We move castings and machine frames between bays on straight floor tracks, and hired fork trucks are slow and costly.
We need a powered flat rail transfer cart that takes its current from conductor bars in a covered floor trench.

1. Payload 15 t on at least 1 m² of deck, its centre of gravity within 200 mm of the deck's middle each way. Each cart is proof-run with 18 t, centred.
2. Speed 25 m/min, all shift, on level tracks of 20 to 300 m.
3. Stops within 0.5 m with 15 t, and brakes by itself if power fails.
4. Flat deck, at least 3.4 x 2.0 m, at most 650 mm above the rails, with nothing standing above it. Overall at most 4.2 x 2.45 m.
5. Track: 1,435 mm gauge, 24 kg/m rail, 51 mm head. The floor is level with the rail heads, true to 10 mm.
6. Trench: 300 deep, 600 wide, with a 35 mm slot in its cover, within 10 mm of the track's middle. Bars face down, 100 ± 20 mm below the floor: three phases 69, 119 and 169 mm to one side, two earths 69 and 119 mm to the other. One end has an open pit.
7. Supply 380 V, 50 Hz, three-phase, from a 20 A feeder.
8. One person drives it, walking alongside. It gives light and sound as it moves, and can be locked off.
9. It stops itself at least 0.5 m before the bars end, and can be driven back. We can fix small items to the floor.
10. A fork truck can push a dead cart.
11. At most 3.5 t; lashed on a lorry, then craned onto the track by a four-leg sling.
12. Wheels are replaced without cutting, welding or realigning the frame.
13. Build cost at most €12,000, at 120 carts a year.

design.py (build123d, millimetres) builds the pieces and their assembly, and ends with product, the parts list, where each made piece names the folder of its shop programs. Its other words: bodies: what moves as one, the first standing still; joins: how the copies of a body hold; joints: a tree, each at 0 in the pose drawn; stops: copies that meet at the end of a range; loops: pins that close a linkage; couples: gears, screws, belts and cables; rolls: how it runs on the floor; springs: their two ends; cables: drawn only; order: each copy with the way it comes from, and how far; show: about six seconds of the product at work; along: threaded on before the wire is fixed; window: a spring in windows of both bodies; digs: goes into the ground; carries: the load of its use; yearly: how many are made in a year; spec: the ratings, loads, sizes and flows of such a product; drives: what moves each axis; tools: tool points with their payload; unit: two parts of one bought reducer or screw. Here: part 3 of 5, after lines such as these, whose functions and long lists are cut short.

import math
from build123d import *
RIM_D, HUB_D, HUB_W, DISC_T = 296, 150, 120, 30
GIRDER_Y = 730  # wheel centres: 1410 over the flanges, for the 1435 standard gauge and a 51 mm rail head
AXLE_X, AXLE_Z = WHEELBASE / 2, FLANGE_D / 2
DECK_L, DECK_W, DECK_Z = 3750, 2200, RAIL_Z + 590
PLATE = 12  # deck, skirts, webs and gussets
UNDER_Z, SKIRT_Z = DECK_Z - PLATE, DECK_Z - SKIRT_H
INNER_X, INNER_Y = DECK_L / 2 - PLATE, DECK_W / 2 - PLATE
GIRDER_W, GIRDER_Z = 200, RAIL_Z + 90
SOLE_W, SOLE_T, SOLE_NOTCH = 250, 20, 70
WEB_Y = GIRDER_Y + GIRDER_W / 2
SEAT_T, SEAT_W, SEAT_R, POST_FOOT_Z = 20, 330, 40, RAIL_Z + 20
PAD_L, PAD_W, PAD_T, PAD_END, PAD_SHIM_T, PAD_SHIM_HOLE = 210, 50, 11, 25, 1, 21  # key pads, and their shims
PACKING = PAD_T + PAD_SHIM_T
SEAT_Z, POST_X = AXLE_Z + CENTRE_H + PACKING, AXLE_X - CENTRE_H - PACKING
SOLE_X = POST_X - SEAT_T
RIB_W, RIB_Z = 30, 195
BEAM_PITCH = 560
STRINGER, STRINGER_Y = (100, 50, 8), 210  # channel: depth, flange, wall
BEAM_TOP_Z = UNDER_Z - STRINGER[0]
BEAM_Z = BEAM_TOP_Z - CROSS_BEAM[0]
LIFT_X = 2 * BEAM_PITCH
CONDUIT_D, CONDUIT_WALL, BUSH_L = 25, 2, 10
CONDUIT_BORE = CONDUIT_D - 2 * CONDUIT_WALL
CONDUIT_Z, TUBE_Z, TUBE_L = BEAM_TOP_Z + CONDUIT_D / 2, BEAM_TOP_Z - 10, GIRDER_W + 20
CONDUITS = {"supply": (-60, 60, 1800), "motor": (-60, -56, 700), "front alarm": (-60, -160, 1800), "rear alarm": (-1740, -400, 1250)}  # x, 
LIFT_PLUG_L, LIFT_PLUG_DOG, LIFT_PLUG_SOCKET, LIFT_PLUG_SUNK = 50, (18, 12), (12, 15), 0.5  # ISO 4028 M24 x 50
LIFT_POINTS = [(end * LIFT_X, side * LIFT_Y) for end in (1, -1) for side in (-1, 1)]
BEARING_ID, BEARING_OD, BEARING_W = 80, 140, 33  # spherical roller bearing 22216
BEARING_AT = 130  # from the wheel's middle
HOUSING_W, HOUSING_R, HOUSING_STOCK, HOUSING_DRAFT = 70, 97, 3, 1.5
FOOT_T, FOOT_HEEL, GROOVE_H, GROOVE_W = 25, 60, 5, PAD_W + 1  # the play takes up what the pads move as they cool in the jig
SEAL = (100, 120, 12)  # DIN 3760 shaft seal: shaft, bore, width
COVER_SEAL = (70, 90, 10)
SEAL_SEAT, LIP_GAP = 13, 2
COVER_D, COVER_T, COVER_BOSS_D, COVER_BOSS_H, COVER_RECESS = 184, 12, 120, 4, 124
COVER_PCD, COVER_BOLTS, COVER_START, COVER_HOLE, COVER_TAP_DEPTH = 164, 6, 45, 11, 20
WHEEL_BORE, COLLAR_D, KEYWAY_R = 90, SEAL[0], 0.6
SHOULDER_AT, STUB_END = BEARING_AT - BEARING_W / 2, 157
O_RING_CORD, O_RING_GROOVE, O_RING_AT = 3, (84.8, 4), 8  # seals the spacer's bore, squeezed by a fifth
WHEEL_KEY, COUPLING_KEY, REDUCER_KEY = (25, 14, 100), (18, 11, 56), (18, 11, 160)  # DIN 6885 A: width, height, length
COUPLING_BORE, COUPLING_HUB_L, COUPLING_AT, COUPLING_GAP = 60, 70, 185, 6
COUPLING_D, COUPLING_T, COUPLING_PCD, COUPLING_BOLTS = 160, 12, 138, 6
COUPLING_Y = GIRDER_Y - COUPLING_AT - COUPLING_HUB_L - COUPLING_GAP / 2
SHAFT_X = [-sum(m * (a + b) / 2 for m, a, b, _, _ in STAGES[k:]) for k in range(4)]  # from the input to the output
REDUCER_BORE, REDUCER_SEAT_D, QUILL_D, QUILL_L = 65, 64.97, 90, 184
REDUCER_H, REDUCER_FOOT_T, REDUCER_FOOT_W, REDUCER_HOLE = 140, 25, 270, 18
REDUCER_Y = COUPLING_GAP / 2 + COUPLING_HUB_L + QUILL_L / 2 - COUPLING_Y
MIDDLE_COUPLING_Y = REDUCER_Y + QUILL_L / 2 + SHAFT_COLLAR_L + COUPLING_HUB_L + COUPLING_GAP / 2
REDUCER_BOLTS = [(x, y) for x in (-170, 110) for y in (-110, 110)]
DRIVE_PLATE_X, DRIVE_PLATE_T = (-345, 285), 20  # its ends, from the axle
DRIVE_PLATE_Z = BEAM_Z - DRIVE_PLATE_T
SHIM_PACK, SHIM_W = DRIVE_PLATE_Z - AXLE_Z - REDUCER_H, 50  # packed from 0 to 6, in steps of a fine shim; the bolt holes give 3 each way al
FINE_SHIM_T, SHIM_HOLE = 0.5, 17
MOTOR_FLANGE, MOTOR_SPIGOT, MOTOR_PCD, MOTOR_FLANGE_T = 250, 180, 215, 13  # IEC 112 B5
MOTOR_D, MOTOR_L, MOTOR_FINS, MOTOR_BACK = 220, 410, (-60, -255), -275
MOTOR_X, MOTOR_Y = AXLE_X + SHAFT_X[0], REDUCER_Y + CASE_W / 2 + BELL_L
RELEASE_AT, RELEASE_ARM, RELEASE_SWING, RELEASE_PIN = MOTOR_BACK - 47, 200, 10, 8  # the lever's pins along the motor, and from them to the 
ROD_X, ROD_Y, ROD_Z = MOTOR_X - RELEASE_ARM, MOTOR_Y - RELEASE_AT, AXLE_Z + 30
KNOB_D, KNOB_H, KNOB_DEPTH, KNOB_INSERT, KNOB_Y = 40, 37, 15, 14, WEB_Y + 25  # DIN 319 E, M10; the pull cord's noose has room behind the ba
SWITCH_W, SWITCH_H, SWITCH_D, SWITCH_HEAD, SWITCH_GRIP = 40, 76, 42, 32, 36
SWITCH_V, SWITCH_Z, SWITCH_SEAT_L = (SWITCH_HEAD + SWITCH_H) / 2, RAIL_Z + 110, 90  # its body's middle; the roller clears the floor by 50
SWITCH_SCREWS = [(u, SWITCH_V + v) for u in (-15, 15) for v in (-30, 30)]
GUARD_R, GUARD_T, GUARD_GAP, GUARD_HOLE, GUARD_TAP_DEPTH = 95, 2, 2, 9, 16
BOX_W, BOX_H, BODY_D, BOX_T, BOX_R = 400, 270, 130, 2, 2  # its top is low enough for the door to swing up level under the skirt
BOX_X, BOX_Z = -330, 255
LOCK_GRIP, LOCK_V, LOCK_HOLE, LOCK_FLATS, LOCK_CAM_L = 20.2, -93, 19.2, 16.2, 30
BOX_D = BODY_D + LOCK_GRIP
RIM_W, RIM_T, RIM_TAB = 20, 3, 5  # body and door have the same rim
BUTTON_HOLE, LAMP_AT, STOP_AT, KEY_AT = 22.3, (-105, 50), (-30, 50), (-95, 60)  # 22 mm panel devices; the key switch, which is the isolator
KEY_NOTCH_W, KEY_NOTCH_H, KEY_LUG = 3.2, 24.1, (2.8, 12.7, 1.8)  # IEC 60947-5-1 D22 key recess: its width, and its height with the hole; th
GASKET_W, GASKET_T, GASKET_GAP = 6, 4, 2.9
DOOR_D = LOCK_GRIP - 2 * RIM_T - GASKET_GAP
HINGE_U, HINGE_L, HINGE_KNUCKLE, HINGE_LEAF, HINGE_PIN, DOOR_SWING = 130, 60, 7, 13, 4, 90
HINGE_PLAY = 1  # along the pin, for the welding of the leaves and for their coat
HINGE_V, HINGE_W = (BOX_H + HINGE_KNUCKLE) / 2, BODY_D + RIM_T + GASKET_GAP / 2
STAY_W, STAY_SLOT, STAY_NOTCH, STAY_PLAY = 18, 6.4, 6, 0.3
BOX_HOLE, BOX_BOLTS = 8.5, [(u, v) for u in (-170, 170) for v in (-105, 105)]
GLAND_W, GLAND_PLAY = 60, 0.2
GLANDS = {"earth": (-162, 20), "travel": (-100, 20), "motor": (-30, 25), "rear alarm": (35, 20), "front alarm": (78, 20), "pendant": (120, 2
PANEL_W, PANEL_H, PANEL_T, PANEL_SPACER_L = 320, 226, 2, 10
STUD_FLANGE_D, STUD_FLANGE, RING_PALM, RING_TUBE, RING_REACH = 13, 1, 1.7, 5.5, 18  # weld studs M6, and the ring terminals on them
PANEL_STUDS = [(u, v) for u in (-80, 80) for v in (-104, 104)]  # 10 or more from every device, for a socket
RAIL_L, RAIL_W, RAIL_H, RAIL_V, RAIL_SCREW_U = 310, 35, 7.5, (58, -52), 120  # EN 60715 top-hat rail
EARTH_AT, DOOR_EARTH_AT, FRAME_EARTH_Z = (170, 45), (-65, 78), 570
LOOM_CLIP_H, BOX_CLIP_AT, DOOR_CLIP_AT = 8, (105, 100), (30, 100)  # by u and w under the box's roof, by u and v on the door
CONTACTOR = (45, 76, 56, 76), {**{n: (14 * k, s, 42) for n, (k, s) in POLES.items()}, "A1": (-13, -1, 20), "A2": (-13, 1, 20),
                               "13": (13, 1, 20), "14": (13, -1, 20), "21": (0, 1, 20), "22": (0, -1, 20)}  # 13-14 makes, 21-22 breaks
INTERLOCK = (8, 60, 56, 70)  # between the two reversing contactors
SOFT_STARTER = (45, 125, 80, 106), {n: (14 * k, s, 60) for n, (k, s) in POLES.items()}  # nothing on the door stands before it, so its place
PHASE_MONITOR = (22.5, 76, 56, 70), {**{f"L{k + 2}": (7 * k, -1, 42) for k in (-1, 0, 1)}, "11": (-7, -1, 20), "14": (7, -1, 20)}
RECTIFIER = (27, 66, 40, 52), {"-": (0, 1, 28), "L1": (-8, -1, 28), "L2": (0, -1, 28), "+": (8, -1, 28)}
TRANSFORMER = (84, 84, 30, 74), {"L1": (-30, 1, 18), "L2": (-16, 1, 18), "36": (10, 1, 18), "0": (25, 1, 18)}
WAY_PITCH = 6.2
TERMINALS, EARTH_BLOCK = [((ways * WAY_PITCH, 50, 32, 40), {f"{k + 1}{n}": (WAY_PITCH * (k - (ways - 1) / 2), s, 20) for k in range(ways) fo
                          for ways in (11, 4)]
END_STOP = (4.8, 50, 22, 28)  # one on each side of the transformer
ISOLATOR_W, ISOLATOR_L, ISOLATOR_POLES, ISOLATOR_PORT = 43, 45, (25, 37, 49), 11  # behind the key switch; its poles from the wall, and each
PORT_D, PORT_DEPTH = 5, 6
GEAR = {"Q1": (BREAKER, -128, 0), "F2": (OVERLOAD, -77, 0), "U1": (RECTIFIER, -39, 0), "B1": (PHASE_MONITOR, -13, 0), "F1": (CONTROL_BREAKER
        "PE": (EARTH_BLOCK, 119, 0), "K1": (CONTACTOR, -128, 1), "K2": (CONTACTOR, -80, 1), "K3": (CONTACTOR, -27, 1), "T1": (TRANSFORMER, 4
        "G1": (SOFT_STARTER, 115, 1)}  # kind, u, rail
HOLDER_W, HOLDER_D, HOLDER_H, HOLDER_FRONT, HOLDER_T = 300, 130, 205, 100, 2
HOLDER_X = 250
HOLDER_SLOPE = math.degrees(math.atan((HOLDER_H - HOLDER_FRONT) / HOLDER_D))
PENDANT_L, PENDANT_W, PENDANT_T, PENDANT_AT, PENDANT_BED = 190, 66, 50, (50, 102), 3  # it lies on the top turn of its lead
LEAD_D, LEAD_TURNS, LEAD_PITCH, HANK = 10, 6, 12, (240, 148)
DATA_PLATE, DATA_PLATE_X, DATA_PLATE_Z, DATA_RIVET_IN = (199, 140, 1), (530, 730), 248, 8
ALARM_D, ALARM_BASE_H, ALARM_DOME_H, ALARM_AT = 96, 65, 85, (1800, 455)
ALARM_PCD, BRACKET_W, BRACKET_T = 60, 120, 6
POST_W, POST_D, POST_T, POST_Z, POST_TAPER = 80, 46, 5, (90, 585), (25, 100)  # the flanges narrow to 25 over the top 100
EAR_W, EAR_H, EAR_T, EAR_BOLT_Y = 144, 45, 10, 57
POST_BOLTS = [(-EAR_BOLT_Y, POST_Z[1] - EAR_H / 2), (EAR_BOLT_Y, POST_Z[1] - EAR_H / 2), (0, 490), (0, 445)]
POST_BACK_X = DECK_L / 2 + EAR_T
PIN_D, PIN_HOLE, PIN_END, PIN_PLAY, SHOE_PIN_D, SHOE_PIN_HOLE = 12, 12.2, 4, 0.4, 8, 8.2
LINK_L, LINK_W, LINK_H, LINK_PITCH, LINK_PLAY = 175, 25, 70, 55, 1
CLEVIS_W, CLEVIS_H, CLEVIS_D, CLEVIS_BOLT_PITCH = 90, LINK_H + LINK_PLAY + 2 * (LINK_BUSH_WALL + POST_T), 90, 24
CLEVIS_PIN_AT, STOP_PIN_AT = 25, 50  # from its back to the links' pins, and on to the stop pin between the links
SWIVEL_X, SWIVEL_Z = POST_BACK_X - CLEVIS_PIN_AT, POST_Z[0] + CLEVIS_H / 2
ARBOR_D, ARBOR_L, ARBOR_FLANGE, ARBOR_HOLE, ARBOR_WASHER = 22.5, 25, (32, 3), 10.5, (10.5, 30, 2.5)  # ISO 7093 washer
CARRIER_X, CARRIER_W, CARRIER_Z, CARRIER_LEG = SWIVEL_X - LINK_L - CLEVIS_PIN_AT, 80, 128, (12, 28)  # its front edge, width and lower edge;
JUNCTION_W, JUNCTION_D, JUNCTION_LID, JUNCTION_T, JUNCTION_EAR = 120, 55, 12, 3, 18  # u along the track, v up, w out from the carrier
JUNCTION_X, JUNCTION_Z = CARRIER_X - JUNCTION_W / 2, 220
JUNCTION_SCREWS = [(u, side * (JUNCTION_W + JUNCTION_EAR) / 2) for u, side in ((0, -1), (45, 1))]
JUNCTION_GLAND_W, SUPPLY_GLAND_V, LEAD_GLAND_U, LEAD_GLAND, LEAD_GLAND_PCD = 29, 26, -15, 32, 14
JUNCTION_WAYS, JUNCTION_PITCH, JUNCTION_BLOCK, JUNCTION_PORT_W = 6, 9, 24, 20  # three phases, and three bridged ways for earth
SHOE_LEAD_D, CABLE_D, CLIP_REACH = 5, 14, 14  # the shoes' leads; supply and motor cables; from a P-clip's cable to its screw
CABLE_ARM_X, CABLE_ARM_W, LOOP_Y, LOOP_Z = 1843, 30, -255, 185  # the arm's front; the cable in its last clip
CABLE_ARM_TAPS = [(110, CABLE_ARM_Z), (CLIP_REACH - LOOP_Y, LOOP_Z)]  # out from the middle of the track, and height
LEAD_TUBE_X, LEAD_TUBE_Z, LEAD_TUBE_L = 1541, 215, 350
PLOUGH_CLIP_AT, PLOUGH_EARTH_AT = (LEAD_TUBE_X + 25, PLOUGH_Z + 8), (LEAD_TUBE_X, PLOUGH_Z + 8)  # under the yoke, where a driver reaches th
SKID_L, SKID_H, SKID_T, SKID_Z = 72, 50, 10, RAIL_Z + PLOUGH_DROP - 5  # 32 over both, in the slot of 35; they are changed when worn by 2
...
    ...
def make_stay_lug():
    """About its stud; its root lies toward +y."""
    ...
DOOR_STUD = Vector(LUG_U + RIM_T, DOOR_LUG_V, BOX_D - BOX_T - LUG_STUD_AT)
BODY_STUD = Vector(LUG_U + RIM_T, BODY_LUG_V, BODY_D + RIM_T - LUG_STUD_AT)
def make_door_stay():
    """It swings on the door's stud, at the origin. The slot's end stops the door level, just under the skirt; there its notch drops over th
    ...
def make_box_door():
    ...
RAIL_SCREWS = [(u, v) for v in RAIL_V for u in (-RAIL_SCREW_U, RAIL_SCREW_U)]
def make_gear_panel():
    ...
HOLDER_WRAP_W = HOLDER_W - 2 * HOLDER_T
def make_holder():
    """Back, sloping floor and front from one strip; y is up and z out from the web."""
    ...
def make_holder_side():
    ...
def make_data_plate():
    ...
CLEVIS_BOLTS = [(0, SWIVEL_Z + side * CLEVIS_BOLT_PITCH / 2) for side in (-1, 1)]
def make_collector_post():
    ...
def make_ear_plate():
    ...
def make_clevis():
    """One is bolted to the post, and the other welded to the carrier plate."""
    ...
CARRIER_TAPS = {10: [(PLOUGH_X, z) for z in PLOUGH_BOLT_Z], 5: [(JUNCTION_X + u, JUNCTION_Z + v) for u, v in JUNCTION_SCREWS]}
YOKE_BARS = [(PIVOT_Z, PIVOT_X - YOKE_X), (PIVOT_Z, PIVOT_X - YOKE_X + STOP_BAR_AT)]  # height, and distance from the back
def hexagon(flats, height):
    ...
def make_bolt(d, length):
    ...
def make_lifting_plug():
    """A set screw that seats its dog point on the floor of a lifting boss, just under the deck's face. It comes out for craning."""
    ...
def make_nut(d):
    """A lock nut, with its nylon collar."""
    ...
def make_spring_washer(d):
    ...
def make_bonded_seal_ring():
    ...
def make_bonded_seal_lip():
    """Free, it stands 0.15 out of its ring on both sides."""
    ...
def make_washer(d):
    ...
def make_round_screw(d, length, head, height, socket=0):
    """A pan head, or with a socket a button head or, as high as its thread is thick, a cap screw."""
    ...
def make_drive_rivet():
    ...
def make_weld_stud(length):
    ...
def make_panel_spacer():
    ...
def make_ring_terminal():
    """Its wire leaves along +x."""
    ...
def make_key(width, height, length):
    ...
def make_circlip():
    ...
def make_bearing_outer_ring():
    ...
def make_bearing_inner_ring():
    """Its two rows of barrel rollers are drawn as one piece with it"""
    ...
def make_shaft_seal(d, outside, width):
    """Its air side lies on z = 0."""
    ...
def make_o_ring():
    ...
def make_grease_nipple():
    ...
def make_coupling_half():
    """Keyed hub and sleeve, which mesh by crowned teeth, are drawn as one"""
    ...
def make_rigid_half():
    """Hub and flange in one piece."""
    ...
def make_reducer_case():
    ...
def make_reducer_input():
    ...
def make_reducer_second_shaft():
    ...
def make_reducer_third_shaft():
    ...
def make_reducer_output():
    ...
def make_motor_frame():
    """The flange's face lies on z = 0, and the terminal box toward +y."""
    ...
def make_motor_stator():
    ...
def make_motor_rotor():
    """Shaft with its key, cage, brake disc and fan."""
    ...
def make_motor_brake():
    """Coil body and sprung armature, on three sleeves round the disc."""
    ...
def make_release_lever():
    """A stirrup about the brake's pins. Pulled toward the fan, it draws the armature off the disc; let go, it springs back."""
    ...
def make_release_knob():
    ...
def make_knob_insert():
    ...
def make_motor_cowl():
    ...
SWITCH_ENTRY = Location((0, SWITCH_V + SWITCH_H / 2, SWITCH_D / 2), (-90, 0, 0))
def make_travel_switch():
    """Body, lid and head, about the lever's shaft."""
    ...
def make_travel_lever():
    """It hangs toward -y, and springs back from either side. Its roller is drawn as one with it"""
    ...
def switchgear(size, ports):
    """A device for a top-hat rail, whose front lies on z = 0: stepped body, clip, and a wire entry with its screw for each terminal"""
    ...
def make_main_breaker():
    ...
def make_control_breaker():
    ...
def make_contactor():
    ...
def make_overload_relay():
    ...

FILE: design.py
def make_reversing_interlock():
    """Its rocker lets only one of the two contactors close."""
    return switchgear(INTERLOCK, {})


def with_dials(size, ports, count):
    with BuildPart() as device:
        add(switchgear(size, ports))
        with Locations((0, 0, size[3])):
            with GridLocations(0, 14, 1, count):
                Cylinder(4, 2, align=UP)
    return device.part


def make_soft_starter():
    return with_dials(*SOFT_STARTER, 2)  # starting voltage and ramp


def make_phase_monitor():
    return with_dials(*PHASE_MONITOR, 1)  # asymmetry


def make_brake_rectifier():
    return switchgear(*RECTIFIER)


def make_transformer():
    width, height, shoulder, front = TRANSFORMER[0]
    with BuildPart() as device:
        add(switchgear(*TRANSFORMER))
        with Locations((-width / 2, 0, front), (width / 2, 0, front)):
            Box(30, height, 24, mode=CUT)  # the winding stands out of the core
    return device.part


def terminal_row(size, ports):
    with BuildPart() as row:
        add(switchgear(size, ports))
        with Locations((0, 0, size[3])):
            with GridLocations(WAY_PITCH, 0, round(size[0] / WAY_PITCH) - 1, 1):
                Box(0.6, size[1], 4, mode=CUT)
    return row.part


def make_terminal_row():
    return terminal_row(*TERMINALS)

def make_earth_block():
    return terminal_row(*EARTH_BLOCK)


def make_rail_end_stop():
    return switchgear(END_STOP, {})


def make_mounting_rail():
    half = [(12.5, 1 - RAIL_H), (12.5, 0), (RAIL_W / 2, 0), (RAIL_W / 2, -1), (13.5, -1), (13.5, -RAIL_H)]
    with BuildPart() as rail:
        extrude(outline(*half, *[(-a, b) for a, b in reversed(half)], plane=Plane.YZ), RAIL_L / 2, both=True)
        with Locations((-RAIL_SCREW_U, 0), (RAIL_SCREW_U, 0)):
            Hole(4.5 / 2)
    return rail.part


BARREL_L, CONTACT_L, CONTACT_DEPTH, CONTACT_PORT = 13, 38, 45, -37


def panel_barrel(collar):
    """Collar and threaded barrel of a 22 mm panel device; the panel's front lies on z = 0."""
    with BuildPart() as barrel:
        revolve(section((0, -BARREL_L), (11, -BARREL_L), (11, 0), (14.75, 0), (14.75, collar, 1.2), (0, collar)), Axis.Z)
    return barrel.part


def make_stop_button():
    with BuildPart() as body:
        add(panel_barrel(11))
        with Locations((0, 0, 11)):
            Hole(9.1, 7)
    return body.part


def make_stop_mushroom():
    with BuildPart() as head:
        revolve(section((0, 9), (9, 9), (9, 18), (17, 18, 1), (17, 31, 9), (0, 31)), Axis.Z)
    return head.part


def make_lamp_body():
    return panel_barrel(4)


def make_lamp_lens():
    with BuildPart() as lens:
        revolve(section((0, 4), (13.5, 4), (13.5, 13, 4), (0, 13)), Axis.Z)
    return lens.part


def make_key_switch():
    with BuildPart() as body:
        add(panel_barrel(6))
        Box(*KEY_LUG, align=(Align.CENTER, Align.MIN, Align.MAX))  # keeps the switch from turning with its key
        with Locations((0, 0, 6)):
            Hole(8.05, 3)
    return body.part


def make_key_plug():
    with BuildPart() as plug:
        revolve(section((0, 3), (8, 3), (8, 11, 1.5), (0, 11)), Axis.Z)
        with Locations((0, 0, 11)):
            Box(2, 8, 6, mode=CUT)
    return plug.part


def make_panel_ring():
    with BuildPart() as ring:
        Cylinder(14.5, 6, align=DOWN)
        with PolarLocations(15, 12):
            Hole(1.5, 6)
        Hole(11)
    return ring.part


def make_contact_block():
    with BuildPart() as block:
        with Locations((0, 0, -BARREL_L)):
            Box(29, 29, 6, align=DOWN)
            Box(CONTACT_L, 12, CONTACT_DEPTH - BARREL_L, align=DOWN)
        for side in (-1, 1):
            with Locations(Location((side * CONTACT_L / 2, 0, CONTACT_PORT), (0, 90 * side, 0))):
                Hole(PORT_D / 2, PORT_DEPTH)
    return block.part


def make_key_contacts():
    """Three cam stages, which clip on the key switch's barrel; the wires enter from +y."""
    with BuildPart() as block:
        with BuildSketch(Plane.XY.offset(-BARREL_L)):
            RectangleRounded(ISOLATOR_W, ISOLATOR_W, 6)
        extrude(amount=-ISOLATOR_L)
        with Locations(*[Location((side * ISOLATOR_PORT, ISOLATOR_W / 2, -depth), (-90, 0, 0)) for depth in ISOLATOR_POLES for side in (-1, 1)]):
            Hole(PORT_D / 2, PORT_DEPTH)
    return block.part


GLAND_H = 28


def make_gland(thread):
    flats, bore = thread + 5, thread - 8
    with BuildPart() as gland:
        revolve(section((0, -10), (thread / 2, -10), (thread / 2, 0), (0.47 * flats, 0), (0.47 * flats, GLAND_H, 4), (0, GLAND_H)), Axis.Z)
        with Locations((0, 0, 0), (0, 0, 10)):
            add(hexagon(flats, 8))
        Hole(bore / 2)
    return gland.part


def make_gland_nut(thread):
    with BuildPart() as nut:
        add(hexagon(thread + 7, 6))
        Hole(thread / 2)
    return nut.part


def make_lock_barrel():
    with BuildPart() as barrel:
        Cylinder(9.5, LOCK_GRIP - 0.2, align=DOWN)
        Box(19, 16, 2 * LOCK_GRIP, mode=Mode.INTERSECT)
        Cylinder(11.5, 2.5, align=UP)
        chamfer(barrel.edges().group_by(Axis.Z)[-1], 1)
        Hole(6.55)
    return barrel.part


def make_lock_plug():
    with BuildPart() as plug:
        with Locations((0, 0, 2.5)):
            Cylinder(6.5, LOCK_GRIP + 2.5, align=DOWN)
            Box(2.3, 8, 20, mode=CUT)
    return plug.part


def make_lock_cam():
    with BuildPart() as cam:
        extrude(outline((-8, -8, 7), (LOCK_CAM_L, -8, 3), (LOCK_CAM_L, 8, 3), (-8, 8, 7), plane=Plane.XY.offset(-LOCK_GRIP)), -2)
        for side in (-1, 1):  # lead-in on the tongue: it draws the door onto its seal
            extrude(outline((side * 2, -LOCK_GRIP), (side * 8, -LOCK_GRIP), (side * 8, -LOCK_GRIP - 1.5), plane=Plane.YZ.offset(12)), LOCK_CAM_L, dir=(1, 0, 0), mode=CUT)
        with Locations((0, 0, -LOCK_GRIP - 5)):
            add(hexagon(8, 3.5))
    return cam.part


def make_lock_nut():
    with BuildPart() as nut:
        add(hexagon(22, 3))
        Hole(9.5)
    return nut.part


def hinge_leaf(side, knuckles):
    """Along x; the leaf lies under the knuckles and runs toward side * z"""
    r = HINGE_KNUCKLE / 2
    with BuildPart() as leaf:
        extrude(outline((-r, side * (r + 0.3)), (-r, side * HINGE_LEAF), (1.5 - r, side * HINGE_LEAF), (1.5 - r, side * (r + 0.3)), plane=Plane.YZ), HINGE_L / 2, both=True)
        for middle, length in knuckles:
            with BuildSketch(Plane.YZ.offset(middle)):
                Circle(r)
                add(outline((-r, side * 0.9), (-r, side * (r + 1)), (1.5 - r, side * (r + 1)), (1.5 - r, side * 0.9)))
            extrude(amount=length / 2, both=True)
    return leaf.part


def make_hinge_fixed_leaf():
    with BuildPart() as leaf:
        add(hinge_leaf(-1, [(side * HINGE_L / 3, HINGE_L / 3) for side in (-1, 1)]))
        Cylinder(HINGE_PIN / 2, HINGE_L, rotation=(0, 90, 0), mode=CUT)
    return leaf.part


def make_hinge_door_leaf():
    with BuildPart() as leaf:
        add(hinge_leaf(1, [(0, HINGE_L / 3 - HINGE_PLAY)]))
        Cylinder(HINGE_PIN / 2 + 0.05, HINGE_L, rotation=(0, 90, 0), mode=CUT)
    return leaf.part


def make_hinge_pin():
    with BuildPart() as pin:
        Cylinder(HINGE_PIN / 2, HINGE_L, rotation=(0, 90, 0))
        chamfer(pin.edges().filter_by(GeomType.CIRCLE), 0.5)
    return pin.part


def make_door_seal():
    """At its free height: the door's rim presses it in by a good quarter, with under 80 N all round."""
    with BuildPart() as seal:
        with BuildSketch():
            RectangleRounded(BOX_W, BOX_H, BOX_T)
            RectangleRounded(BOX_W - 2 * GASKET_W, BOX_H - 2 * GASKET_W, 2, mode=CUT)
        extrude(amount=GASKET_T)
    return seal.part


def make_loom_clip():
    """The wires run along x."""
    with BuildPart() as clip:
        with Locations(Location((0, 0, LOOM_CLIP_H), (0, 90, 0))):
            Cylinder(LOOM_CLIP_H - 1.5, 6)
            Hole(LOOM_CLIP_H - 3)
        Box(19, 19, 2, align=UP)
    return clip.part


def make_conduit_bush():
    inside, bore = CONDUIT_BORE / 2, CONDUIT_BORE / 2 - CONDUIT_WALL
    barbs = [corner for k in range(3) for corner in ((inside - 0.4, 3 * k - BUSH_L), (inside + 0.4, 3 * k + 2.5 - BUSH_L))]
    with BuildPart() as bush:
        revolve(section((bore, -BUSH_L), *barbs, (inside, -1), (inside, 0), (CONDUIT_D / 2, 0), (CONDUIT_D / 2, 2), (bore, 2, 1.5)), Axis.Z)
    return bush.part


# ======== Bought: pendant, alarms, shoes and their junction box

PENDANT_KEYS = [-28, 2, 32, 66]  # start, forward, reverse, stop


def make_pendant():
    """Its keys face -z, and its lead leaves toward -x."""
    half, wide = PENDANT_L / 2, PENDANT_W / 2
    with BuildPart() as case:
        extrude(outline((-half, -16, 14), (50 - half, -wide, 60), (half, -wide, 22), (half, wide, 22), (50 - half, wide, 60), (-half, 16, 14)), PENDANT_T / 2, both=True)
        fillet(case.edges().group_by(Axis.Z)[0] + case.edges().group_by(Axis.Z)[-1], 12)
    return case.part


def make_pendant_key():
    with BuildPart() as key:
        revolve(section((0, 0), (12, 0), (12, 8, 3), (0, 8)), Axis.Z)
    return key.part


def make_pendant_stop():
    with BuildPart() as head:
        revolve(section((0, 0), (10, 0), (10, 10), (15, 10), (15, 22, 8), (0, 22)), Axis.Z)
    return head.part


def make_pendant_lead():
    """The lead in a hank: the lowest turn, centred on z = 0, lies on the holder's sloping floor, and the others plumb above it.
    Its turns are drawn as stiff, closed rings"""
    with BuildPart() as turn:
        with BuildSketch(mode=Mode.PRIVATE) as loop:
            SlotOverall(*HANK)
        with BuildSketch(Plane.YZ):
            with Locations((HANK[1] / 2, 0)):
                Circle(LEAD_D / 2)
        sweep(path=loop.sketch.wire())
    with BuildPart() as hank:
        with Locations(*[(0, *polar(k * LEAD_PITCH, 90 + HOLDER_SLOPE)) for k in range(LEAD_TURNS)]):
            add(turn.part)
    return hank.part


def make_alarm_base():
    """It hangs from z = 0, by three studs."""
    with BuildPart() as base:
        revolve(section((0, 0), (ALARM_D / 2 + 2, 0), (ALARM_D / 2 + 2, -ALARM_BASE_H, 2), (0, -ALARM_BASE_H)), Axis.Z)
        Cylinder(5.8, BRACKET_T + 3, align=UP)  # the cable's bush
        Hole(4, 15)
        with PolarLocations(ALARM_PCD / 2, 3):
            Cylinder(2.5, 15, align=UP)
    return base.part


def make_alarm_dome():
    r, low = ALARM_D / 2, -ALARM_BASE_H - ALARM_DOME_H
    with BuildPart() as dome:
        revolve(section((r, -ALARM_BASE_H), (r - 4, low, 34), (0, low), (0, low + 2), (r - 6, low + 2, 32), (r - 2, -ALARM_BASE_H)), Axis.Z)
    return dome.part


SHOE_TERMINAL = (50, 0, SHOE_FLOOR - 8)


def make_shoe_holder():
    """About its pin, which lies along y. The pin is 30 under the brush's face and 55 behind its lead-in, so that a joint in the bar does not trip it."""
    top, half = SHOE_FLOOR + SHOE_BASE, SHOE_L / 2 - 5
    with BuildPart() as holder:
        extrude(outline((-half, top), (half, top), (half, SHOE_FLOOR), (20, SHOE_FLOOR), (9, -10, 6), (-9, -10, 6), (-20, SHOE_FLOOR), (-half, SHOE_FLOOR), plane=Plane.XZ),
                SHOE_W / 2, both=True)
        with Locations((0, 0, SHOE_FLOOR)):
            Box(SHOE_L, ARM_T + 0.4, SHOE_W, align=DOWN, mode=CUT)
        with Locations(Location(SHOE_TERMINAL, (180, 0, 0))):
            Cylinder(6, 9, align=DOWN)
            Hole(SHOE_LEAD_D / 2 + 0.2, 6)
        Cylinder(SHOE_PIN_HOLE / 2, SHOE_W, rotation=(90, 0, 0), mode=CUT)
    return holder.part


def brush(width):
    low, half, (run, drop) = SHOE_FLOOR + SHOE_BASE, SHOE_L / 2, BRUSH_LEAD_IN
    side = [(half, low), (half, low + BRUSH_H - drop), (half - run, low + BRUSH_H)]
    with BuildPart() as block:
        extrude(outline(*side, *[(-x, z) for x, z in reversed(side)], plane=Plane.XZ), width / 2, both=True)
    return block.part


def make_shoe_brush():
    return brush(BRUSH_W)


def make_earth_brush():
    return brush(EARTH_BRUSH_W)


JUNCTION_GLANDS = {25: Location((JUNCTION_W / 2, SUPPLY_GLAND_V, JUNCTION_GLAND_W), (0, 90, 0)), LEAD_GLAND: Location((LEAD_GLAND_U, JUNCTION_W / 2, JUNCTION_GLAND_W), (-90, 0, 0))}
JUNCTION_WAY_U = [LEAD_GLAND_U + JUNCTION_PITCH * (k - (JUNCTION_WAYS - 1) / 2) for k in range(JUNCTION_WAYS)]


def junction_shell(depth):
    """A tray with a boss in each corner for a screw of the lid."""
    with BuildPart() as shell:
        with BuildSketch():
            RectangleRounded(JUNCTION_W, JUNCTION_W, 6)
        extrude(amount=depth)
        with BuildSketch(Plane.XY.offset(JUNCTION_T)):
            Rectangle(JUNCTION_W - 2 * JUNCTION_T, JUNCTION_W - 2 * JUNCTION_T)
            with GridLocations(JUNCTION_W - 14, JUNCTION_W - 14, 2, 2):
                RectangleRounded(14, 14, 4, mode=CUT)
        extrude(amount=depth, mode=CUT)
    return shell.part


def make_junction_box():
    with BuildPart() as box:
        add(junction_shell(JUNCTION_D))
        with BuildSketch():  # two ears, so that no screw pierces it
            with Locations(*JUNCTION_SCREWS):
                RectangleRounded(JUNCTION_EAR - 2, JUNCTION_EAR, 3)
                Circle(5.5 / 2, mode=CUT)
        extrude(amount=JUNCTION_T)
        for thread, place in JUNCTION_GLANDS.items():
            with Locations(place):
                Hole((thread + GLAND_PLAY) / 2, JUNCTION_T)
    return box.part


def make_junction_lid():
    """Its seal and its four captive screws are drawn as one with it"""
    with BuildPart() as lid:
        add(junction_shell(JUNCTION_LID))
        with GridLocations(JUNCTION_W - 14, JUNCTION_W - 14, 2, 2):
            Cylinder(4, 2, align=DOWN)
    return lid.part


def make_junction_terminals():
    with BuildPart() as block:
        with Locations((LEAD_GLAND_U, 0, JUNCTION_T)):
            Box(JUNCTION_WAYS * JUNCTION_PITCH, JUNCTION_BLOCK, JUNCTION_BLOCK, align=UP)
        for u, side in [(u, side) for u in JUNCTION_WAY_U for side in (-1, 1)]:  # wire entries, and their screws
            with Locations(Location((u, side * JUNCTION_BLOCK / 2, JUNCTION_PORT_W), (-90 * side, 0, 0))):
                Hole(SHOE_LEAD_D / 2 + 0.2, PORT_DEPTH)
            with Locations((u, side * JUNCTION_BLOCK / 4, JUNCTION_T + JUNCTION_BLOCK)):
                Hole(2.5, 3)
    return block.part


def make_lead_gland():
    """Its insert grips and seals six leads of one size: the shoes' five, and the plough's earth."""
    with BuildPart() as gland:
        add(make_gland(LEAD_GLAND))
        with Locations((0, 0, GLAND_H)):
            Cylinder(LEAD_GLAND / 2, GLAND_H / 2, align=DOWN)
            with PolarLocations(LEAD_GLAND_PCD / 2, JUNCTION_WAYS):
                Hole(SHOE_LEAD_D / 2 + 0.1, GLAND_H / 2)
    return gland.part


# ======== Places

def at(origin, z=(0, 0, 1), x=None):
    return Plane(origin=origin, x_dir=x, z_dir=z).location


def lengthwise(y):
    """A plate drawn in x and z, centred on y."""
    return at((0, y + PLATE / 2, 0), (0, -1, 0), (1, 0, 0))


def crosswise(x, side=1):
    """A plate drawn in y and z, centred on x."""
    return at((x - side * PLATE / 2, 0, 0), (side, 0, 0), (0, side, 0))


def lift(z):
    return Pos(0, 0, z)


FLIP = Rot(180, 0, 0)
SIDES = (-1, 1)  # near, far
ENDS = (1, -1)  # driven, idle
CORNERS = [(end, side) for end in ENDS for side in SIDES]
BEAM_X = [k * BEAM_PITCH for k in range(-3, 4)]
INNER_WEB_Y, OUTER_WEB_Y = GIRDER_Y - (GIRDER_W - PLATE) / 2, GIRDER_Y + (GIRDER_W - PLATE) / 2
DIAPHRAGMS = [Pos(0, side * GIRDER_Y) * crosswise(x) for side in SIDES for x in BEAM_X[1:-1]]
OVER_AXLES = [(Pos(0, side * GIRDER_Y), end * AXLE_X) for end, side in CORNERS]
OUTRIGGERS = [crosswise(x, side) for side in SIDES for x in BEAM_X if abs(x) != LIFT_X]
RIBS = [at((end * (LIFT_X + PLATE / 2), side * WEB_Y, RIB_Z + (PLATE if end != side else 0)), (0, 0, end * side), (end, 0, 0)) for end, side in CORNERS]
KNEES = [at((end * SOLE_X, side * y + end * PLATE / 2, GIRDER_Z - SOLE_T), (0, -end, 0), (end, 0, 0)) for end, side in CORNERS for y in (INNER_WEB_Y, OUTER_WEB_Y)]
BUSHES = [*[at((x + (end > 0) * length, y, CONDUIT_Z), (end, 0, 0)) for x, y, length in CONDUITS.values() for end in ENDS],
          *[at((x, side * TUBE_L / 2 - GIRDER_Y, TUBE_Z), (0, side, 0)) for x in TUBE_X.values() for side in SIDES],
          at((PLATE / 2, -WEB_Y - GLAND_W, TUBE_Z), (1, 0, 0)), Pos(LEAD_TUBE_X, 0, LEAD_TUBE_Z) * FLIP, Pos(LEAD_TUBE_X, 0, LEAD_TUBE_Z + LEAD_TUBE_L)]

AXLES = [at((end * AXLE_X, side * GIRDER_Y, AXLE_Z), (0, side, 0), (1, 0, 0)) for end, side in CORNERS]
HOUSINGS = [at((end * AXLE_X, side * (GIRDER_Y + out * BEARING_AT), AXLE_Z), (0, side * out, 0), (end, 0, 0) if side * out != end else (0, 0, -1))
            for end, side in CORNERS for out in (-1, 1)]  # inner, outer
DRIVE_HOUSINGS = (0, 2)  # the drive passes through their covers
COVERS = [housing * lift(HOUSING_W / 2) for housing in HOUSINGS]
PADS = [housing * foot.location for housing in HOUSINGS for foot in FEET]
COVER_BOLT_PLACES = [cover * lift(COVER_T) * hole for cover in COVERS for hole in PolarLocations(COVER_PCD / 2, COVER_BOLTS, COVER_START)]

REDUCER_SHAFT, CROSS_SHAFT = [at((AXLE_X, y, AXLE_Z), (0, 1, 0), (1, 0, 0)) for y in (REDUCER_Y, (MIDDLE_COUPLING_Y + COUPLING_Y) / 2)]
COUPLINGS = [at((AXLE_X, y, AXLE_Z), (0, side, 0), (1, 0, 0)) for y in (-COUPLING_Y, MIDDLE_COUPLING_Y, COUPLING_Y) for side in SIDES]  # the halves, from near to far
COUPLING_HOLES = [half * hole for half in COUPLINGS[1::2] for hole in PolarLocations(COUPLING_PCD / 2, COUPLING_BOLTS)]
REDUCER = at((AXLE_X, REDUCER_Y, AXLE_Z), (0, -1, 0), (1, 0, 0))
REDUCER_FEET = [Pos(AXLE_X + x, REDUCER_Y, AXLE_Z + REDUCER_H) for x, _ in REDUCER_BOLTS[::2]]
REDUCER_HOLES = [Pos(AXLE_X + x, REDUCER_Y + y, AXLE_Z + REDUCER_H) for x, y in REDUCER_BOLTS]
MOTOR = at((MOTOR_X, MOTOR_Y, AXLE_Z), (0, -1, 0), (0, 0, 1))
MOTOR_HOLES = [MOTOR * lift(-MOTOR_FLANGE_T) * hole * FLIP for hole in PolarLocations(MOTOR_PCD / 2, 4, 45)]
ROD, KNOB = Pos(ROD_X, ROD_Y, ROD_Z), at((ROD_X, KNOB_Y, ROD_Z), (0, 1, 0))
SWITCH = at((TUBE_X["travel"], GIRDER_W / 2 - GIRDER_Y + STRINGER[1], SWITCH_Z), (0, 1, 0), (-1, 0, 0))
SWITCH_HOLES = [SWITCH * Pos(u, v, SWITCH_GRIP) for u, v in SWITCH_SCREWS]
GUARD_HOLES = [Pos(AXLE_X, REDUCER_Y, DRIVE_PLATE_Z) * tap.location * lift(GUARD_T) for tap in GUARD_TAPS]

BOX = at((BOX_X, -WEB_Y, BOX_Z), (0, -1, 0), (1, 0, 0))
DOOR = BOX * lift(BOX_D)
LOCK = DOOR * Pos(0, LOCK_V) * Rot(0, 0, -90)
LAMP, STOP = DOOR * Pos(*LAMP_AT), DOOR * Pos(*STOP_AT)
KEY_SWITCH = BOX * Location((BOX_W / 2, *KEY_AT), (0, 90, 0))
HINGES = [BOX * Pos(side * HINGE_U, HINGE_V, HINGE_W) for side in SIDES]
GLAND_PLACES = {thread: [BOX * Location((u, BOX_H / 2, GLAND_W), (-90, 0, 0)) for u, t in GLANDS.values() if t == thread] for thread in (25, 20)}
STAY_STUDS = [BOX * at(stud, (1, 0, 0), (0, 1, 0)) for stud in (DOOR_STUD, BODY_STUD)]
STAY = BOX * at(DOOR_STUD, (1, 0, 0), BODY_STUD - DOOR_STUD) * lift(STUD_FLANGE + STAY_PLAY)
PANEL_BACK = BOX_T + STUD_FLANGE + PANEL_SPACER_L
PANEL_FACE = PANEL_BACK + PANEL_T
RAIL_FRONT = PANEL_FACE + RAIL_H
GEAR_PLACES = {name: BOX * Pos(u, RAIL_V[rail], RAIL_FRONT) for name, (_, u, rail) in GEAR.items()}

HOLDER = at((HOLDER_X, -WEB_Y, GIRDER_Z), (0, -1, 0), (1, 0, 0))
HANK_RUN, HANK_RISE = polar(HANK[1] / 2, HOLDER_SLOPE)
HANK_W = HOLDER_T + LEAD_D / 2 + HANK_RUN
HANK_V = HANK_W * HANK_RISE / HANK_RUN + (HOLDER_T + LEAD_D / 2) / math.cos(math.radians(HOLDER_SLOPE))
HANK_TOP = HANK_V + (LEAD_TURNS - 1) * LEAD_PITCH
PENDANT = HOLDER * Pos(PENDANT_AT[0], HANK_TOP + HANK_RISE + PENDANT_BED + PENDANT_W / 2, PENDANT_AT[1])
PENDANT_FACE = PENDANT * lift(-PENDANT_T / 2) * FLIP
ON_WEB = at((0, -WEB_Y, 0), (0, -1, 0), (1, 0, 0))
ALARMS = [at((end * ALARM_AT[0], end * ALARM_AT[1], SKIRT_Z), x=(end, 0, 0)) for end in ENDS]

POST = at((POST_BACK_X, 0, 0), (1, 0, 0), (0, 1, 0))
POST_HOLES = [POST * Pos(*hole) for hole in POST_BOLTS]
CLEVISES = [at((POST_BACK_X, 0, SWIVEL_Z), (-1, 0, 0), (0, 0, 1)), at((CARRIER_X, 0, SWIVEL_Z), (1, 0, 0), (0, 0, 1))]  # on the post, on the carrier
SWIVELS = [at((x, side * LINK_PITCH / 2, SWIVEL_Z), x=(0, -side, 0)) for x in (SWIVEL_X, SWIVEL_X - LINK_L) for side in SIDES]
STOP_PINS = [at((x, 0, SWIVEL_Z), x=(0, -1, 0)) for x in (SWIVEL_X - STOP_PIN_AT, SWIVEL_X - LINK_L + STOP_PIN_AT)]
LINK_BUSHES = [pin * turn * lift(LINK_H / 2) for pin in SWIVELS for turn in (Rot(), FLIP)]
ARBOR = at((SWIVEL_X, 0, SWIVEL_Z + CLEVIS_H / 2), x=(-1, 0, 0))
CENTRING = ARBOR * lift(ARBOR_FLANGE[1])
CABLE_ARM = at((CABLE_ARM_X, 0, 0), (-1, 0, 0), (0, -1, 0))
SKIDS = [at((LEAD_TUBE_X, side * PLATE / 2, SKID_Z), (0, side, 0), (-side, 0, 0)) for side in SIDES]
ON_PLOUGH = at((0, -PLATE / 2, 0), (0, -1, 0), (1, 0, 0))
PLOUGH_HOLES = [ON_PLOUGH * Pos(*hole, -PLATE) * FLIP for hole in CARRIER_TAPS[10]]
JUNCTION = ON_PLOUGH * Pos(JUNCTION_X, JUNCTION_Z, PLATE)
SUPPLY_ENTRY, LEAD_ENTRY = [JUNCTION * place for place in JUNCTION_GLANDS.values()]
YOKE = at((YOKE_X, YOKE_Y, 0), (1, 0, 0), (0, 1, 0))
BARS = [at((YOKE_X + back, YOKE_Y, z), (0, 1, 0), (1, 0, 0)) for z, back in YOKE_BARS]
SLEEVE_Y = sorted([*[y + side * (ARM_T + SLEEVE_PITCH) / 2 for y in ARM_Y for side in SIDES], *[side * (PLATE / 2 + k * SLEEVE_PITCH) for side in SIDES for k in (0.5, 1.5)]])
SLEEVES = [at((PIVOT_X, y - SLEEVE_L / 2, PIVOT_Z), (0, 1, 0)) for y in SLEEVE_Y]
SHOES = [Pos(SHOE_X, y, SHOE_Z) for y in ARM_Y]
SHOE_PINS = [shoe * Rot(-90, 0, 0) for shoe in SHOES]
P_CLIPS = [ON_PLOUGH * Pos(*PLOUGH_CLIP_AT) * Rot(0, 0, -90),
           at((AXLE_X + CLIP_TAP_AT[0], REDUCER_Y + CLIP_TAP_AT[1], DRIVE_PLATE_Z + CLIP_TAP_AT[2]), (1, 0, 0), (0, 1, 0)),
           *[CABLE_ARM * Pos(*tap, POST_T) * Rot(0, 0, turn) for tap, turn in zip(CABLE_ARM_TAPS, (90, 0))],
           ON_WEB * Pos(*LEAD_CLIP_TAP)]  # plough, frame, two on the cable arm, pendant's lead
EARTH_STUDS = [BOX * Pos(*EARTH_AT, BOX_T) * Rot(0, 0, -90), DOOR * Pos(*DOOR_EARTH_AT, -BOX_T) * FLIP,
               at((PLATE / 2 - BEAM_PITCH, -WEB_Y - GLAND_W, FRAME_EARTH_Z), (1, 0, 0), (0, 0, -1)),
               ON_PLOUGH * Pos(*PLOUGH_EARTH_AT, -PLATE) * Rot(0, 0, 90) * FLIP]  # box, door, frame, plough


def clip_places(pins, grip):
    return [pin * turn * lift(grip / 2 + PIN_PLAY) for pin in pins for turn in (Rot(), FLIP)]


if __name__ == "__main__":
    def set_out(piece, places):
        return [place * piece for place in places]

    nut6, nut10, bolt10 = make_nut(6), make_nut(10), make_bolt(10, 40)
    assembly = Compound(children=[
        lift(UNDER_Z) * make_deck_plate(),  # Deck plate-1
        *set_out(make_side_skirt(), [lengthwise(side * (INNER_Y + PLATE / 2)) for side in SIDES]),  # Side skirt
        crosswise(INNER_X + PLATE / 2) * make_collector_end_plate(),  # Collector end plate-1
        crosswise(-INNER_X - PLATE / 2, -1) * make_end_plate(),  # End plate-1
        lengthwise(-OUTER_WEB_Y) * make_control_web(),  # Control web-1
        lengthwise(-INNER_WEB_Y) * make_cable_web(),  # Cable web-1
        *set_out(make_girder_web(), [lengthwise(INNER_WEB_Y), lengthwise(OUTER_WEB_Y)]),  # Girder web
        *set_out(make_girder_sole(), [Pos(0, side * GIRDER_Y, GIRDER_Z - SOLE_T) for side in SIDES]),  # Girder sole
        *set_out(make_diaphragm(), DIAPHRAGMS),  # Diaphragm
        *set_out(make_wheel_diaphragm(), [girder * crosswise(x) for girder, x in OVER_AXLES]),  # Wheel diaphragm
        *set_out(make_seat_rib(), [girder * crosswise(x, side) for girder, x in OVER_AXLES for side in SIDES]),  # Seat rib
        *set_out(make_outrigger(), OUTRIGGERS),  # Outrigger
        *set_out(make_lifting_gusset(), [crosswise(end * LIFT_X, side) for end, side in CORNERS]),  # Lifting gusset
        *set_out(make_lifting_boss(), [Pos(*point, DECK_Z) for point in LIFT_POINTS]),  # Lifting boss
        *set_out(make_lifting_plug(), [Pos(*point, DECK_Z - LIFT_PLUG_SUNK) for point in LIFT_POINTS]),  # Lifting plug
        *set_out(make_post_rib(), RIBS),  # Post rib

        *set_out(make_post_knee(), KNEES),  # Post knee
        *set_out(make_wheel_seat(), [at((end * SOLE_X, side * GIRDER_Y, SEAT_Z + SEAT_T), x=(end, 0, 0)) for end, side in CORNERS]),  # Wheel seat
        *set_out(make_key_pad(), [pad * lift(PAD_SHIM_T) for pad in PADS]),  # Key pad
        *set_out(make_stringer(), [at((0, side * STRINGER_Y, (BEAM_TOP_Z + UNDER_Z) / 2), (0, side, 0), (1, 0, 0)) for side in SIDES]),  # Stringer
        *set_out(make_cross_beam(), [at((x, 0, (BEAM_Z + BEAM_TOP_Z) / 2), (-1 if x > 0 else 1, 0, 0), (0, 1, 0)) for x in BEAM_X]),  # Cross beam
        *set_out(make_long_conduit(), [at((*CONDUITS[name][:2], CONDUIT_Z), (1, 0, 0)) for name in ("front alarm", "supply")]),  # Long conduit
        at((*CONDUITS["rear alarm"][:2], CONDUIT_Z), (1, 0, 0)) * make_middle_conduit(),  # Middle conduit-1
        at((*CONDUITS["motor"][:2], CONDUIT_Z), (1, 0, 0)) * make_short_conduit(),  # Short conduit-1
        *set_out(make_cable_tube(), [at((x, -GIRDER_Y - TUBE_L / 2, TUBE_Z), (0, 1, 0)) for x in TUBE_X.values()]),  # Cable tube
        *set_out(make_conduit_bush(), BUSHES),  # Conduit bush
        Pos(AXLE_X, REDUCER_Y, DRIVE_PLATE_Z) * make_drive_plate(),  # Drive plate-1
        *set_out(make_alarm_bracket(), ALARMS),  # Alarm bracket
        SWITCH * Pos(0, SWITCH_V) * Rot(0, 0, 90) * FLIP * make_switch_seat(),  # Switch seat-1

        *set_out(make_wheel(), AXLES),  # Wheel
        *set_out(make_driven_axle(), AXLES[:2]),  # Driven axle
        *set_out(make_idle_axle(), AXLES[2:]),  # Idle axle
        *set_out(make_key(*WHEEL_KEY), [axle * key_place(WHEEL_KEY, WHEEL_BORE, 0).location for axle in AXLES]),  # Wheel key
        *set_out(make_axle_spacer(), [axle * lift(HUB_W / 2) for axle in AXLES]),  # Axle spacer
        *set_out(make_o_ring(), [axle * lift(SHOULDER_AT - O_RING_AT) for axle in AXLES]),  # Spacer seal
        *set_out(make_bearing_housing(), HOUSINGS),  # Bearing housing
        *set_out(make_shaft_seal(*SEAL), [housing * lift(-BEARING_W / 2 - SEAL_SEAT) for housing in HOUSINGS]),  # Housing seal
        *set_out(make_bearing_outer_ring(), HOUSINGS),  # Bearing outer ring
        *set_out(make_bearing_inner_ring(), HOUSINGS),  # Bearing inner ring
        *set_out(make_circlip(), [housing * lift(BEARING_W / 2) for housing in HOUSINGS]),  # Axle circlip
        *set_out(make_blind_cover(), [cover for k, cover in enumerate(COVERS) if k not in DRIVE_HOUSINGS]),  # Blind cover
        *set_out(make_open_cover(), [COVERS[k] for k in DRIVE_HOUSINGS]),  # Open cover
        *set_out(make_shaft_seal(*COVER_SEAL), [COVERS[k] * lift(COVER_SEAL_SEAT) * FLIP for k in DRIVE_HOUSINGS]),  # Cover seal
        *set_out(make_spring_washer(10), COVER_BOLT_PLACES),  # Cover washer
        *set_out(make_bolt(10, 30), [hole * lift(SPRING_WASHER_T[10]) for hole in COVER_BOLT_PLACES]),  # Cover bolt
        *set_out(make_grease_nipple(), [housing * NIPPLE_SEAT.location for housing in HOUSINGS]),  # Grease nipple
        *set_out(make_pad_shim(), PADS),  # Pad shim
        *set_out(make_bolt(20, 90), [pad * lift(-FOOT_T) * FLIP for pad in PADS]),  # Housing bolt
        *set_out(make_washer(20), [pad * lift(PACKING + SEAT_T) for pad in PADS]),  # Housing washer
        *set_out(make_nut(20), [pad * lift(PACKING + SEAT_T + WASHER_T[20]) for pad in PADS]),  # Housing nut

        REDUCER_SHAFT * make_reducer_shaft(),  # Reducer shaft-1
        CROSS_SHAFT * make_cross_shaft(),  # Cross shaft-1
        *set_out(make_key(*COUPLING_KEY), [half * key_place(COUPLING_KEY, COUPLING_BORE, (COUPLING_GAP + COUPLING_HUB_L) / 2).location for half in COUPLINGS]),  # Coupling key
        REDUCER_SHAFT * key_place(REDUCER_KEY, REDUCER_BORE, 0).location * make_key(*REDUCER_KEY),  # Reducer key-1
        *set_out(make_coupling_half(), [*COUPLINGS[:3], COUPLINGS[5]]),  # Coupling half
        *set_out(make_rigid_half(), COUPLINGS[3:5]),  # Rigid half
        *set_out(bolt10, [hole * lift(COUPLING_T) for hole in COUPLING_HOLES]),  # Coupling bolt
        *set_out(nut10, [hole * lift(-COUPLING_T) * FLIP for hole in COUPLING_HOLES]),  # Coupling nut
        REDUCER * make_reducer_case(),  # Reducer case-1
        REDUCER * Pos(SHAFT_X[0], 0) * make_reducer_input(),  # Reducer input-1
        REDUCER * Pos(SHAFT_X[1], 0) * make_reducer_second_shaft(),  # Reducer second shaft-1
        REDUCER * Pos(SHAFT_X[2], 0) * make_reducer_third_shaft(),  # Reducer third shaft-1
        REDUCER * make_reducer_output(),  # Reducer output-1
        *set_out(make_reducer_shim(), [foot * lift(2 * FINE_SHIM_T) for foot in REDUCER_FEET]),  # Reducer shim
        *set_out(make_fine_shim(), [foot * lift(k * FINE_SHIM_T) for k in (0, 1) for foot in REDUCER_FEET]),  # Fine shim
        *set_out(make_bolt(16, 75), [hole * lift(-REDUCER_FOOT_T) * FLIP for hole in REDUCER_HOLES]),  # Reducer bolt
        *set_out(make_washer(16), [hole * lift(SHIM_PACK + DRIVE_PLATE_T) for hole in REDUCER_HOLES]),  # Reducer washer
        *set_out(make_nut(16), [hole * lift(SHIM_PACK + DRIVE_PLATE_T + WASHER_T[16]) for hole in REDUCER_HOLES]),  # Reducer nut
        MOTOR * make_motor_frame(),  # Motor frame-1
        MOTOR * make_motor_stator(),  # Motor stator-1
        MOTOR * make_motor_rotor(),  # Motor rotor-1
        MOTOR * lift(MOTOR_BACK) * make_motor_brake(),  # Motor brake-1
        MOTOR * make_motor_cowl(),  # Motor cowl-1
        MOTOR * lift(RELEASE_AT) * make_release_lever(),  # Release lever-1
        ROD * make_release_rod(),  # Release rod-1
        KNOB * make_release_knob(),  # Release knob-1
        KNOB * make_knob_insert(),  # Knob insert-1
        *set_out(make_spring_washer(12), MOTOR_HOLES),  # Motor washer
        *set_out(make_bolt(12, 30), [hole * lift(SPRING_WASHER_T[12]) for hole in MOTOR_HOLES]),  # Motor bolt
        Pos(AXLE_X, 0, AXLE_Z) * make_short_guard(),  # Short guard-1
        Pos(AXLE_X, 0, AXLE_Z) * make_long_guard(),  # Long guard-1
        *set_out(make_spring_washer(8), GUARD_HOLES),  # Guard washer
        *set_out(make_bolt(8, 16), [hole * lift(SPRING_WASHER_T[8]) for hole in GUARD_HOLES]),  # Guard bolt
        SWITCH * make_travel_switch(),  # Travel switch-1
        SWITCH * make_travel_lever(),  # Travel lever-1
        *set_out(make_spring_washer(5), SWITCH_HOLES),  # Switch washer
        *set_out(make_round_screw(5, 45, 8.5, 5, 4), [hole * lift(SPRING_WASHER_T[5]) for hole in SWITCH_HOLES]),  # Switch screw

        BOX * make_box_body(),  # Box body-1
        *set_out(make_box_rim(), [BOX * lift(BODY_D), DOOR * lift(-DOOR_D) * FLIP]),  # Box rim
        DOOR * Rot(0, 180, 0) * make_box_door(),  # Box door-1
        BOX * lift(BODY_D + RIM_T) * make_door_seal(),  # Door seal-1
        *set_out(make_stay_lug(), [stud * lift(-RIM_T) for stud in STAY_STUDS]),  # Stay lug
        *set_out(make_weld_stud(16), STAY_STUDS),  # Stay stud
        STAY * make_door_stay(),  # Door stay-1
        *set_out(make_washer(6), [stud * lift(STUD_FLANGE + RIM_T + 2 * STAY_PLAY) for stud in STAY_STUDS]),  # Stay washer
        *set_out(nut6, [stud * lift(STUD_FLANGE + RIM_T + 2 * STAY_PLAY + WASHER_T[6]) for stud in STAY_STUDS]),  # Stay nut
        *set_out(make_hinge_fixed_leaf(), HINGES),  # Hinge fixed leaf
        *set_out(make_hinge_door_leaf(), HINGES),  # Hinge door leaf
        *set_out(make_hinge_pin(), HINGES),  # Hinge pin
        LOCK * make_lock_barrel(),  # Lock barrel-1
        LOCK * make_lock_plug(),  # Lock plug-1
        LOCK * make_lock_cam(),  # Lock cam-1
        LOCK * lift(-BOX_T) * FLIP * make_lock_nut(),  # Lock nut-1
        STOP * make_stop_button(),  # Stop button-1
        STOP * make_stop_mushroom(),  # Stop mushroom-1
        LAMP * make_lamp_body(),  # Pilot lamp-1
        LAMP * make_lamp_lens(),  # Pilot lens-1
        KEY_SWITCH * make_key_switch(),  # Key switch-1
        KEY_SWITCH * make_key_plug(),  # Key plug-1
        *set_out(make_panel_ring(), [place * lift(-BOX_T) for place in (STOP, LAMP, KEY_SWITCH)]),  # Panel ring
        STOP * make_contact_block(),  # Stop contacts-1
        LAMP * make_contact_block(),  # Pilot terminals-1
        KEY_SWITCH * make_key_contacts(),  # Key contacts-1
        *set_out(make_gland(25), [*GLAND_PLACES[25], SUPPLY_ENTRY]),  # Large gland
        *set_out(make_gland_nut(25), [*[place * lift(-BOX_T) * FLIP for place in GLAND_PLACES[25]], SUPPLY_ENTRY * lift(-JUNCTION_T) * FLIP]),  # Large gland nut
        *set_out(make_gland(20), [*GLAND_PLACES[20], SWITCH * SWITCH_ENTRY]),  # Small gland
        *set_out(make_gland_nut(20), [place * lift(-BOX_T) * FLIP for place in GLAND_PLACES[20]]),  # Small gland nut
        *set_out(make_loom_clip(), [BOX * Location((BOX_CLIP_AT[0], BOX_H / 2 - BOX_T, BOX_CLIP_AT[1]), (90, 0, 0)), DOOR * Pos(*DOOR_CLIP_AT, -BOX_T) * FLIP]),  # Loom clip
        *set_out(make_weld_stud(12), EARTH_STUDS),  # Earth stud
        *set_out(make_ring_terminal(), [stud * lift(STUD_FLANGE) for stud in EARTH_STUDS]),  # Earth terminal
        *set_out(nut6, [stud * lift(STUD_FLANGE + RING_PALM) for stud in EARTH_STUDS]),  # Earth nut
        *set_out(make_bonded_seal_ring(), [BOX * Pos(u, v, BOX_T) for u, v in BOX_BOLTS]),  # Bonded seal ring
        *set_out(make_bonded_seal_lip(), [BOX * Pos(u, v, BOX_T) for u, v in BOX_BOLTS]),  # Bonded seal lip
        *set_out(make_bolt(8, 12), [BOX * Pos(u, v, BOX_T + BONDED_SEAL[3]) for u, v in BOX_BOLTS]),  # Box bolt
        *set_out(make_weld_stud(25), [BOX * Pos(u, v, BOX_T) for u, v in PANEL_STUDS]),  # Panel stud
        *set_out(make_panel_spacer(), [BOX * Pos(u, v, BOX_T + STUD_FLANGE) for u, v in PANEL_STUDS]),  # Panel spacer
        BOX * lift(PANEL_BACK) * make_gear_panel(),  # Gear panel-1
        *set_out(nut6, [BOX * Pos(u, v, PANEL_FACE) for u, v in PANEL_STUDS]),  # Panel nut
        *set_out(make_mounting_rail(), [BOX * Pos(0, v, RAIL_FRONT) for v in RAIL_V]),  # Mounting rail
        *set_out(make_round_screw(4, 10, 8, 3.1), [BOX * Pos(u, v, PANEL_FACE + 1) for u, v in RAIL_SCREWS]),  # Rail screw
        *set_out(make_nut(4), [BOX * Pos(u, v, PANEL_BACK) * FLIP for u, v in RAIL_SCREWS]),  # Rail nut
        GEAR_PLACES["Q1"] * make_main_breaker(),  # Main breaker-1
        GEAR_PLACES["F1"] * make_control_breaker(),  # Control breaker-1
        GEAR_PLACES["K1"] * make_contactor(),  # Line contactor-1
        *set_out(make_contactor(), [GEAR_PLACES["K2"], GEAR_PLACES["K3"]]),  # Reversing contactor
        GEAR_PLACES["K2"] * Pos((CONTACTOR[0][0] + INTERLOCK[0]) / 2, 0) * make_reversing_interlock(),  # Reversing interlock-1
        GEAR_PLACES["F2"] * make_overload_relay(),  # Overload relay-1
        GEAR_PLACES["G1"] * make_soft_starter(),  # Soft starter-1
        GEAR_PLACES["B1"] * make_phase_monitor(),  # Phase monitor-1
        GEAR_PLACES["U1"] * make_brake_rectifier(),  # Brake rectifier-1
        GEAR_PLACES["T1"] * make_transformer(),  # Control transformer-1
        *set_out(make_rail_end_stop(), [GEAR_PLACES["T1"] * Pos(side * (TRANSFORMER[0][0] + END_STOP[0]) / 2, 0) for side in SIDES]),  # Rail end stop
        GEAR_PLACES["X1"] * make_terminal_row(),  # Terminal row-1
        GEAR_PLACES["PE"] * make_earth_block(),  # Earth block-1

        HOLDER * make_holder(),  # Holder-1
        *set_out(make_holder_side(), [HOLDER * Plane.ZY.offset(u).location for u in (HOLDER_WRAP_W / 2, -HOLDER_W / 2)]),  # Holder side
        *set_out(make_spring_washer(6), [ON_WEB * Pos(x, z, HOLDER_T) for x, z in HOLDER_TAPS]),  # Holder washer
        *set_out(make_bolt(6, 12), [ON_WEB * Pos(x, z, HOLDER_T + SPRING_WASHER_T[6]) for x, z in HOLDER_TAPS]),  # Holder bolt
        PENDANT * make_pendant(),  # Pendant-1
        *set_out(make_pendant_key(), [PENDANT_FACE * Pos(u, 0) for u in PENDANT_KEYS[:3]]),  # Pendant key
        PENDANT_FACE * Pos(PENDANT_KEYS[3], 0) * make_pendant_stop(),  # Pendant stop-1
        HOLDER * Location((0, HANK_V, HANK_W), (-90 - HOLDER_SLOPE, 0, 0)) * make_pendant_lead(),  # Pendant lead-1
        *set_out(make_data_plate(), [ON_WEB * Pos(x, DATA_PLATE_Z) for x in DATA_PLATE_X]),  # Data plate
        *set_out(make_drive_rivet(), [ON_WEB * Pos(x, z, DATA_PLATE[2]) for x, z in RIVET_HOLES]),  # Drive rivet
        *set_out(make_alarm_base(), ALARMS),  # Alarm base
        *set_out(make_alarm_dome(), ALARMS),  # Alarm dome
        *set_out(make_nut(5), [alarm * lift(BRACKET_T) * stud for alarm in ALARMS for stud in PolarLocations(ALARM_PCD / 2, 3)]),  # Alarm nut

        POST * make_collector_post(),  # Collector post-1
        POST * lift(-EAR_T) * make_ear_plate(),  # Ear plate-1
        *set_out(bolt10, POST_HOLES[:2]),  # Ear bolt
        *set_out(make_bolt(10, 45), [hole * lift(POST_T) for hole in POST_HOLES[2:]]),  # Post bolt
        *set_out(make_washer(10), [hole * lift(-EAR_T - PLATE) * FLIP for hole in POST_HOLES]),  # Post washer
        *set_out(nut10, [hole * lift(-EAR_T - PLATE - WASHER_T[10]) * FLIP for hole in POST_HOLES]),  # Post nut
        *set_out(make_clevis(), CLEVISES),  # Clevis
        *set_out(make_bolt(10, 25), [POST * Pos(*hole, -POST_T) * FLIP for hole in CLEVIS_BOLTS]),  # Clevis bolt
        *set_out(nut10, [POST * Pos(*hole, POST_T) for hole in CLEVIS_BOLTS]),  # Clevis nut
